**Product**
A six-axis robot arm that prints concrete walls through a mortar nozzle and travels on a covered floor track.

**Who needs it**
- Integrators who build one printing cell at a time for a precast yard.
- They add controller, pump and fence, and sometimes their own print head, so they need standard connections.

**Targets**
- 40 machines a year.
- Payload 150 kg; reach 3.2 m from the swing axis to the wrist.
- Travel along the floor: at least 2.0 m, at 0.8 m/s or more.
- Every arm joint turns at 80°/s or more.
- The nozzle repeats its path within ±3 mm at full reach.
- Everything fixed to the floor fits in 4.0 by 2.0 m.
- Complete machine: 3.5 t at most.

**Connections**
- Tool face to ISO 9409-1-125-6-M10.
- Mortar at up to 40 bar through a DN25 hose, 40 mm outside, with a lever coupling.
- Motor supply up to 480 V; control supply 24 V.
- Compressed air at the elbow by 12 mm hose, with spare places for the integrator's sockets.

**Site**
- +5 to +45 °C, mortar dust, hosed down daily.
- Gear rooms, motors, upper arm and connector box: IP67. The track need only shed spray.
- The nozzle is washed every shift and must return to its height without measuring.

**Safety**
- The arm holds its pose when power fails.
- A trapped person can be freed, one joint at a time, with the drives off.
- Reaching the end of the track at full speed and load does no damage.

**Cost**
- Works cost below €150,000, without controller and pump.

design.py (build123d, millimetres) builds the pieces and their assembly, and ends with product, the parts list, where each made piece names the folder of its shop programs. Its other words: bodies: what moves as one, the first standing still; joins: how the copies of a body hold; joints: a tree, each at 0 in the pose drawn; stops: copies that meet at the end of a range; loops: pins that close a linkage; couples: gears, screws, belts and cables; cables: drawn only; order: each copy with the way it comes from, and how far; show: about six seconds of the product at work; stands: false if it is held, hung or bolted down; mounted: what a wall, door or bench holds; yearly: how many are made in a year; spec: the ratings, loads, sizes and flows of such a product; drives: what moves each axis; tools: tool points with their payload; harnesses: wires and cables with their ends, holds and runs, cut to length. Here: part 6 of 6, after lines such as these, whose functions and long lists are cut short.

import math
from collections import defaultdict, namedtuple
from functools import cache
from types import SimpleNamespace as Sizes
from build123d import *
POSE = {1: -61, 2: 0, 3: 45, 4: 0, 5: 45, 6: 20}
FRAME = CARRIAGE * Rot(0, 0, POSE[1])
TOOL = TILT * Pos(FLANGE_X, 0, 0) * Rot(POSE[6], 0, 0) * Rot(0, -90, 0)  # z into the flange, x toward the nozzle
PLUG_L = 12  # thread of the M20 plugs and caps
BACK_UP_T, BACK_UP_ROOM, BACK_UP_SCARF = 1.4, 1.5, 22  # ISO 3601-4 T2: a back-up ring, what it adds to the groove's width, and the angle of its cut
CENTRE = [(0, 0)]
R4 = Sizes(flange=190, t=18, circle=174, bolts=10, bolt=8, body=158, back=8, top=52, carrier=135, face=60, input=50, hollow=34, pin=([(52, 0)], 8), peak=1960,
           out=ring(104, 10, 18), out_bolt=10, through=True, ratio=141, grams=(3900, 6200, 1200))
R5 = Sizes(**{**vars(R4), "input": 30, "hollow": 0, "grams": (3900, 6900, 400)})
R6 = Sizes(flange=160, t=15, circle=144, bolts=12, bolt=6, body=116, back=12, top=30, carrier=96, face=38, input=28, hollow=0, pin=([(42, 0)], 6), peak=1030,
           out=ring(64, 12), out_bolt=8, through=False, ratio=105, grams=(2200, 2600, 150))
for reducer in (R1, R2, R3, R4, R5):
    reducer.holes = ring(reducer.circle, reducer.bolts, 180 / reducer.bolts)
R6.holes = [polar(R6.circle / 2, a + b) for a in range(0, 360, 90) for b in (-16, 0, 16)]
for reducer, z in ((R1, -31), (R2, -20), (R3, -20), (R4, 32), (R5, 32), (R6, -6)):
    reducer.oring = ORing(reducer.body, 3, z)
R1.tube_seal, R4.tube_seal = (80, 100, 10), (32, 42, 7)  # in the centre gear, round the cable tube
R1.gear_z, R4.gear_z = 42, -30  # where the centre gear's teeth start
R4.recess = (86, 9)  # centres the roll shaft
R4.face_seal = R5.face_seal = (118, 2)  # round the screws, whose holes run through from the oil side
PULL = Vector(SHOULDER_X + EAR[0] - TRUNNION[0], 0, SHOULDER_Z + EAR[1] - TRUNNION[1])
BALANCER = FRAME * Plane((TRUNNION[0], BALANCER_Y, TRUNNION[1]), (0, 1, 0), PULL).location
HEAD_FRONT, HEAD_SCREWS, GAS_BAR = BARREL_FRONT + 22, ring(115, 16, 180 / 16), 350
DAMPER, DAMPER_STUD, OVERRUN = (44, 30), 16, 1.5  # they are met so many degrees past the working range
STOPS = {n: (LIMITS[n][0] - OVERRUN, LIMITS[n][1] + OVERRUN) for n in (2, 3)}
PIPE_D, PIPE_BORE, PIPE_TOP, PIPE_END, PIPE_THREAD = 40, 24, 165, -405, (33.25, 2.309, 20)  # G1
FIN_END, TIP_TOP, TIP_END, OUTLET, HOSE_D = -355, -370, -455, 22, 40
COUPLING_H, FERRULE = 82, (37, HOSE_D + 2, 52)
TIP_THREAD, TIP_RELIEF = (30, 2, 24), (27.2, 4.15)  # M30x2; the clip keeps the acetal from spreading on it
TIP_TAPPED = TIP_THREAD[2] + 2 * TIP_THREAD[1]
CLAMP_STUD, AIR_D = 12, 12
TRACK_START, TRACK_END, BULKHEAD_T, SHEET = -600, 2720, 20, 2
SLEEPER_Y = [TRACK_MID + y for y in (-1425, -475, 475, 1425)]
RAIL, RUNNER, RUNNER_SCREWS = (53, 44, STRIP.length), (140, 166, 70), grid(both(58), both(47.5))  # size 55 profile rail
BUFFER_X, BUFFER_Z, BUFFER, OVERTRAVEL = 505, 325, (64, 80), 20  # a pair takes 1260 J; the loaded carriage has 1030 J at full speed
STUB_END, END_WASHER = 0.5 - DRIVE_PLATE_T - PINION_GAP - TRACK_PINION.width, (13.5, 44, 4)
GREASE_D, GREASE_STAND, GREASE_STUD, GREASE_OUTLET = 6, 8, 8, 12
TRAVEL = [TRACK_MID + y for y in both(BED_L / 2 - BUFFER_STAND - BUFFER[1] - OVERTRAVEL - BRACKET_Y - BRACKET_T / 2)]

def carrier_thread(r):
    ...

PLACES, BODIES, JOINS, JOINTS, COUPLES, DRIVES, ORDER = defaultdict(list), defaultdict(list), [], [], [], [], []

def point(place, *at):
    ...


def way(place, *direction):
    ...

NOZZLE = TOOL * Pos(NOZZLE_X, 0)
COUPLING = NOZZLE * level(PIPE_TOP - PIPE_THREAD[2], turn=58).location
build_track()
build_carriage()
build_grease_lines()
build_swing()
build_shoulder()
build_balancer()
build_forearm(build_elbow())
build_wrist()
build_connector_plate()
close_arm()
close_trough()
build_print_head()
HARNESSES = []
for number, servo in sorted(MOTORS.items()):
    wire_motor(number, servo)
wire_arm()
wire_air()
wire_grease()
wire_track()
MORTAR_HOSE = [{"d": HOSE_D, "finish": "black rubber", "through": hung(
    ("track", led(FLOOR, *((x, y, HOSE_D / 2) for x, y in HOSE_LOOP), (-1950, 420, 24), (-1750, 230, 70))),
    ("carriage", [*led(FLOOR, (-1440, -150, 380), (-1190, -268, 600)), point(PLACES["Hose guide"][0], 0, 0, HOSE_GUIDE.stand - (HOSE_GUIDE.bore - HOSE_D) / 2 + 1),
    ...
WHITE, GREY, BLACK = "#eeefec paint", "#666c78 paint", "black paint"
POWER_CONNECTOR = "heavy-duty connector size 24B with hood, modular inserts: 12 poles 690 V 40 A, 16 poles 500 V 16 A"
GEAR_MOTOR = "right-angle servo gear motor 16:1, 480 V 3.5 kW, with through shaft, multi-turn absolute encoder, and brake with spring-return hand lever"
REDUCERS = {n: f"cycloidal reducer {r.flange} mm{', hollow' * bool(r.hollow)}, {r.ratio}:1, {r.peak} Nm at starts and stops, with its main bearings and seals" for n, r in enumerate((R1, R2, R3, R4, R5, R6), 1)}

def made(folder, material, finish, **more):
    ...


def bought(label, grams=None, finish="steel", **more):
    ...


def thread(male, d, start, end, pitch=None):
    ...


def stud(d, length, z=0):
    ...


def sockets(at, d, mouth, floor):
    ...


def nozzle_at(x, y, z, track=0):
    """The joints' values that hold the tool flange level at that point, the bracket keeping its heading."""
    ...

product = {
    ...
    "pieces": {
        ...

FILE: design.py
        "Reducer 4 carrier": bought(REDUCERS[4], R4.grams[1]),
        "Reducer 4 centre gear": bought(REDUCERS[4], R4.grams[2]),
        "Reducer 5 case": bought(REDUCERS[5], R5.grams[0], "steel"),
        "Reducer 5 carrier": bought(REDUCERS[5], R5.grams[1]),
        "Reducer 5 input shaft": bought(REDUCERS[5], R5.grams[2]),
        "Reducer 6 case": bought(REDUCERS[6], R6.grams[0], WHITE),
        "Reducer 6 carrier": bought(REDUCERS[6], R6.grams[1], threads=sockets(R6.out, R6.out_bolt, R6.face, R6.face - carrier_thread(R6))),
        "Reducer 6 input gear": bought(REDUCERS[6], R6.grams[2]),
        "Bearing 6207 inner ring": bought("deep groove ball bearing 6207-2RS 35x72x17"),
        "Bearing 6207 outer ring": bought("deep groove ball bearing 6207-2RS 35x72x17"),
        "Bearing 6205 inner ring": bought("deep groove ball bearing 6205-2RS 25x52x15"),
        "Bearing 6205 outer ring": bought("deep groove ball bearing 6205-2RS 25x52x15"),
        "Bearing 6004 inner ring": bought("deep groove ball bearing 6004-2RS 20x42x12"),
        "Bearing 6004 outer ring": bought("deep groove ball bearing 6004-2RS 20x42x12"),
        "Bearing 6002 inner ring": bought("deep groove ball bearing 6002-2RS 15x32x9"),
        "Bearing 6002 outer ring": bought("deep groove ball bearing 6002-2RS 15x32x9"),
        "Bearing 61926 inner ring": bought("deep groove ball bearing 61926-2RS 130x180x24"),
        "Bearing 61926 outer ring": bought("deep groove ball bearing 61926-2RS 130x180x24"),
        "Eye bearing inner ring": bought("spherical plain bearing GE40 40x62x28/22"),
        "Eye bearing outer ring": bought("spherical plain bearing GE40 40x62x28/22"),
        "Circlip 62": bought("circlip DIN 472 62x2", finish="blackened steel", material="spring steel", flexible=True),
        "Bearing 6009 inner ring": bought("deep groove ball bearing 6009 45x75x16"),
        "Bearing 6009 outer ring": bought("deep groove ball bearing 6009 45x75x16"),
        "Circlip 75": bought("circlip DIN 472 75x2.5", finish="blackened steel", material="spring steel", flexible=True),
        "Circlip 20": bought("circlip DIN 471 20x1.2", finish="blackened steel", material="spring steel", flexible=True),
        "Journal seal": bought("rotary shaft seal 130x150x7.5 NBR", finish="black rubber", material="rubber NBR"),
        "Forearm seal": bought("rotary shaft seal 150x190x15 NBR", finish="black rubber", material="rubber NBR"),
        "Swing tube seal": bought("rotary shaft seal 80x100x10 FKM", finish="black rubber", material="rubber FKM"),
        "Roll tube seal": bought("rotary shaft seal 32x42x7 FKM", finish="black rubber", material="rubber FKM"),
        "Trunnion bush": bought("wrapped plain bearing bush 40x44x30", 60, "bronze"),
        "Oil plug": bought("screw plug M20 with sealing ring", 30, "zinc steel", threads=stud(20, PLUG_L)),
        "Small oil plug": bought("screw plug M10 with sealing ring", 12, "zinc steel", threads=stud(10, PLUG_L)),
        "Pad cap": bought("square protective cap with M20 stud", 18, "black plastic", threads=stud(20, 14)),
        "Round cap": bought("protective screw cap M20", 10, "black plastic", threads=stud(20, PLUG_L)),
        "Drain plug": bought("flanged drain plug M20 with sealing ring", 70, "blackened steel", threads=stud(20, PLUG_L)),
        "Button membrane": bought("self-adhesive silicone keypad membrane 146x26", 5, "clear", material="silicone"),
        "Tube grommet": bought("cable grommet 74 mm", 15, "black rubber", material="rubber"),
        "Grommet": bought("slit sealing grommet 25 mm for 14 to 16 mm cable", 5, "black rubber", material="rubber"),
        "Potting sleeve": made("potting_sleeve", "aluminium 6061-T6", "aluminium"),
        "Potting": bought("two-part polyurethane cable sealing resin, non-sag", 20, "black rubber", material="TPU"),
        "Air grommet": bought("sealing grommet 25 mm for 12 mm hose", 6, "black rubber", material="rubber"),
        "Power socket": bought(POWER_CONNECTOR, 420, "grey paint"),
        "Power plug": bought(POWER_CONNECTOR, 650, "dark grey paint"),
        "Signal socket": bought("M23 flange socket, 4 poles", 70, "nickel"),
        "Air fitting": bought("push-in bulkhead fitting M16 for 12 mm hose", 40, "nickel", threads=stud(16, 18)),
        "Lock nut M16": bought("brass lock nut M16", 9, "nickel", threads=sockets(CENTRE, 16, 0, 8)),
        "Hose clamp": bought("rubber-lined hose clamp, two-piece, on an M10 spacer post", 120, "black plastic", threads=stud(10, CLAMP_STUD)),
        "Chain clamp": bought("rubber-lined chain clamp, two-piece, on an M10 spacer post", 110, "zinc steel", threads=stud(10, CLAMP_STUD)),
        "Base clamp": bought("rubber-lined base clamp, two-piece, on an M10 spacer post", 115, "zinc steel", threads=stud(10, CLAMP_STUD)),
        "Tube clamp": bought("rubber-lined tube clamp, two-piece, on an M10 spacer post", 80, "zinc steel", threads=stud(10, CLAMP_STUD)),
        "Table clamp": bought("rubber-lined table clamp, two-piece, on an M10 spacer post", 150, "zinc steel", threads=stud(10, CLAMP_STUD)),
        "Hub clamp": bought("rubber-lined hub clamp, two-piece, on an M10 spacer post", 160, "zinc steel", threads=stud(10, CLAMP_STUD)),
        "Harness clamp": bought("rubber-lined harness clamp, two-piece, on an M10 spacer post", 90, "zinc steel", threads=stud(10, CLAMP_STUD)),
        "Roll clamp": bought("rubber-lined roll clamp, two-piece, on an M10 spacer post", 140, "zinc steel", threads=stud(10, CLAMP_STUD)),
        "Head plate": made("head_plate", "mild steel S235", "dark grey paint"),
        "Head web": made("head_web", "mild steel S235", "dark grey paint"),
        "Head sleeve": made("head_sleeve", "mild steel S235", "dark grey paint"),
        "Nozzle pipe": made("nozzle_pipe", "stainless steel 304", BLACK, threads=[thread(True, TIP_THREAD[0], (0, 0, TIP_TOP), (0, 0, TIP_TOP - TIP_THREAD[2]), TIP_THREAD[1])]),
        "Nozzle body": made("nozzle_body", "PA12", "black plastic"),
        "Nozzle tip": made("nozzle_tip", "acetal (POM)", "black plastic", threads=[thread(False, TIP_THREAD[0], (0, 0, TIP_TOP), (0, 0, TIP_TOP - TIP_TAPPED), TIP_THREAD[1])]),
        "Tip clamp": bought("T-bolt hose clip 36-39, stainless", 55, "stainless steel"),
        "Hose coupling": bought("mortar lever coupling DN25 40 bar, G1, with hose tail", 330, "#ddd8b0 plastic", threads=[{"male": False, "d": PIPE_THREAD[0], "pitch": PIPE_THREAD[1], "from": [0, 0, 0], "to": [0, 0, PIPE_THREAD[2] + 2]}]),
        "Hose ferrule": bought("crimp ferrule for DN25 mortar hose", 120, "stainless steel"),
        "Sleeper": made("sleeper", "mild steel S235", GREY),
        "Cross member": made("cross_member", "mild steel S235", GREY),
        "Beam": made("beam", "mild steel S235", GREY),
        "Rail strip": made("rail_strip", "mild steel S235", GREY),
        "Rack strip": made("rack_strip", "mild steel S235", GREY),
        "Rail seat": bought("steel-filled epoxy resin for machine seats, 2 kg pack", 2000, "dark grey plastic", material="resin"),
        "Rack seat": bought("steel-filled epoxy resin for machine seats, 1.2 kg pack", 1150, "dark grey plastic", material="resin"),
        "Bulkhead": made("bulkhead", "mild steel S235", GREY),
        "Hood post": made("hood_post", "mild steel S235", GREY),
        "End plate": made("end_plate", "steel DC01", WHITE),
        "Hood": made("hood", "steel DC01", WHITE),
        "Skirt": made("skirt", "steel DC01", WHITE),
        "Rack skirt": made("rack_skirt", "steel DC01", WHITE),
        "Tray": made("tray", "steel DC01", WHITE),
        "Trough lid": made("trough_lid", "steel DC01", WHITE),
        "Trough end": made("trough_end", "steel DC01", WHITE),
        "Rail": bought("linear guide size 55, profile rail with two runner blocks", 48000),
        "Runner block": bought("linear guide size 55, profile rail with two runner blocks", 4500, threads=sockets(RUNNER_SCREWS, 14, RUNNER[2], RUNNER[2] - 26)),
        "Rack": bought("hardened gear rack, module 4, 39x39", 26500),
        "Buffer": bought("co-polyester profile damper 64x80, 630 J, with M16 stud", 260, "white plastic", threads=stud(16, BULKHEAD_T)),
        "Buffer spacer": made("buffer_spacer", "mild steel S235", GREY),
        "Washer M16": bought("ISO7089 M16", finish="zinc steel"),
        "Damper": bought("polyurethane buffer 44x30 with M12 stud", 90, "white plastic", threads=stud(12, DAMPER_STUD)),
        "Deck": made("deck", "mild steel S235", BLACK),
        "Deck bar": made("deck_bar", "mild steel S235", BLACK),
        "Drive plate": made("drive_plate", "mild steel S235", BLACK),
        "Carriage bracket": made("carriage_bracket", "structural steel S355", GREY),
        "Bracket shoe": made("bracket_shoe", "structural steel S355", GREY),
        "Tow post": made("tow_post", "mild steel S235", WHITE),
        "Tow arm": made("tow_arm", "mild steel S235", WHITE),
        "Tow tie": made("tow_tie", "mild steel S235", WHITE),
        "Tow lug": made("tow_lug", "mild steel S235", WHITE),
        "Gusset": made("gusset", "mild steel S235", WHITE),
        "Tow plate": made("tow_plate", "mild steel S235", WHITE),
        "Tow bar": made("tow_bar", "mild steel S235", WHITE),
        "Hose tray": made("hose_tray", "mild steel S235", WHITE),
        "Tray cover": made("tray_cover", "steel DC01", WHITE),
        "Stringer": made("stringer", "mild steel S235", WHITE),
        "Cover end": made("cover_end", "mild steel S235", WHITE),
        "Hose guide": bought("polished stainless guide ring 60x12 on an M10 post", 230, "stainless steel", threads=stud(10, CLAMP_STUD)),
        "Grease inlet": bought("grease nipple on an anchor block for 6 mm line, with M6 stud", 45, "brass", threads=stud(6, GREASE_STUD)),
        "Line clip": bought("two-piece clip for 6 mm line, with M6 stud", 12, "zinc steel", threads=stud(6, GREASE_STUD)),
        "Pipe block": bought("pipe clamp DIN 3015 for 25 mm, polypropylene", 40, "#1f4034 plastic"),
        "Tube cap": bought("ribbed plug for 60x60x3 tube", 22, "white plastic"),
        "Chain anchor": bought("energy chain, inside 64x100, R150, with end brackets", 90, "black plastic"),
        "Energy chain": bought("energy chain, inside 64x100, R150, with end brackets", 6200, "black plastic"),
        "Track drive": bought(GEAR_MOTOR, 24000, BLACK),
        "Track drive shaft": bought(GEAR_MOTOR, 2000, threads=sockets(CENTRE, 12, STUB_END, STUB_END + 28)),
        "Bolt M24x100": bought("ISO4017 M24x100", finish="blackened steel"),
        "Washer M24": bought("ISO7089 M24", finish="blackened steel"),
        "End washer": bought("washer DIN 440 R 13.5x44x4", finish="zinc steel"),
        "Nut M24": bought("ISO4032 M24", finish="blackened steel"),
        "Button screw M6x12": bought("ISO7380 M6x12", finish="zinc steel"),
        "Tapping screw 4.8x13": bought("TAPPING 4.8x13", finish="zinc steel"),
        "Standoff M3x14": bought("STANDOFF M3x14", finish="zinc steel"),
        "Bonded seal M6": bought("bonded seal 6.7x10x1, steel with an NBR lip", finish="zinc steel"),
        **{name: bought("ISO4762 " + name.split()[1], finish="zinc steel") for name in PLACES if name.startswith("Screw M")},  # class 12.9, zinc flake
        **{name: bought("ISO2338 " + name.split()[1]) for name in PLACES if name.startswith("Dowel")},
        **{name: bought(f"diamond locating pin {name.split()[-1]}, hardened and ground, with a press-fit shank") for name in PLACES if name.startswith("Diamond pin")},
        **{name: bought(f"back-up ring ISO 3601-4 T2 {name.split()[-1]}x{BACK_UP_T}, PTFE", finish="white plastic", material="PTFE", flexible=True) for name in PLACES if name.startswith("Back-up ring")},
        **{name: bought("ORING " + name.split()[-1], finish="black rubber", material="rubber NBR") for name in PLACES if "O-ring" in name},
    },
    "bodies": dict(BODIES),
    # Welds are MAG fillets. Glue is a retaining compound; under the reducer mount a flange sealant; membrane, potting and epoxy seats bond by themselves.
    # Stators are shrunk in. Gears are shrunk on warm, over keys that sit size on size and carry the torque; both count as pressed
    # Screws, studs and both ends of the pull rod are set in a sealing thread locker, which has no join here
    "joins": JOINS,
    # The ranges are the bare arm's. With the print head on, the controller keeps axes 5 and 6 to where hose and pipe clear the wrist
    "joints": sorted(JOINTS, key=lambda joint: ("track", "carriage", "frame", "balancer", "lower arm", "elbow", "forearm", "tilt").index(joint["on"])),
    "stops": [{"joint": "track", "at": TRAVEL[0] - OVERTRAVEL, "between": ["Carriage bracket-1", "Buffer-2"]}, {"joint": "track", "at": TRAVEL[1] + OVERTRAVEL, "between": ["Carriage bracket-2", "Buffer-3"]},
              *({"joint": f"axis {n}", "at": angle - POSE[n], "between": [link, f"Damper-{k}"]} for n, link in ((2, "Lower arm-1"), (3, "Elbow housing-1")) for k, angle in enumerate(STOPS[n], 2 * n - 3))],
    "loops": [{"between": ["pull rod", "lower arm"], "at": point(BALANCER, 0, 0, PULL.length), "axis": way(FRAME, 0, 1, 0)}],
    "couples": COUPLES,
    "drives": DRIVES,
    "tools": [{"on": "Tool flange-1", "at": point(TOOL), "payload_kg": 150}],
    "harnesses": HARNESSES,
    # Rails, all from the controller's cabinet through the trough:
    #   seven inverters, 480 V: rated 15 A each to motors 1 to 3, 4.8 A each to motors 4 to 6 (power socket), 7 A to the track drive (its own cables);
    #   brake release 24 V, 4.7 A, and standing 24 V, kept up by the 7 Ah battery unit in a power cut, for the six hold-to-release buttons (power socket, brake board, one pair to each brake); 1.1 V of it at most is lost on the way;
    #   24 V, 0.2 A and RS-485 to the measuring board (signal socket), which excites and reads the six resolvers over screened cables,
    #   and goes on counting their turns on its cell when the cabinet is off; the track drive's absolute encoder has its own cable.
    # Each rail has its fuse in the cabinet. Every motor, the deck and the bed have an earth wire of their own.
    # The stop buttons are on cabinet and pendant; they cut the inverters and the brake release rail.
    # The mortar hose runs on to the pump, lies on the floor in a loop that gives the slack for the track and axes 1 and 2, and is first clamped on the lower arm;
    "cables": MORTAR_HOSE,
    "order": ORDER,
    "show": [
        {"move": nozzle_at(1750, -900, 560), "seconds": 1.2},
        {"move": nozzle_at(1750, 1700, 560, 1500), "seconds": 1.8},
        {"move": nozzle_at(2150, 1700, 560, 1500), "seconds": 0.5},
        {"move": nozzle_at(2150, -900, 580), "seconds": 1.8},
        {"move": {**nozzle_at(1500, -1400, 1700), "axis 4": 40}, "seconds": 1},
        {"move": {"track": 0, **{f"axis {n}": 0 for n in POSE}}, "seconds": 0.9},
    ],
    "stands": False,
    "mounted": [f"Sleeper-{k + 1}" for k in range(len(SLEEPER_Y))],
    "spec": {"grams": 1300000 + 1700000,
             "ip": 67,  # of the arm's gear rooms, motors, upper arm and connector box; the track's covers and the open middle of the base only shed spray
             "volts": 480, "loads": [{"in": "Balancer barrel-1", "bar": GAS_BAR}],
             "flows": [{"of": "mortar", "bar": 40, "in": point(COUPLING, 0, 0, COUPLING_H), "out": point(NOZZLE, 0, 0, TIP_END + 3), "bore": OUTLET - 2}]},
}
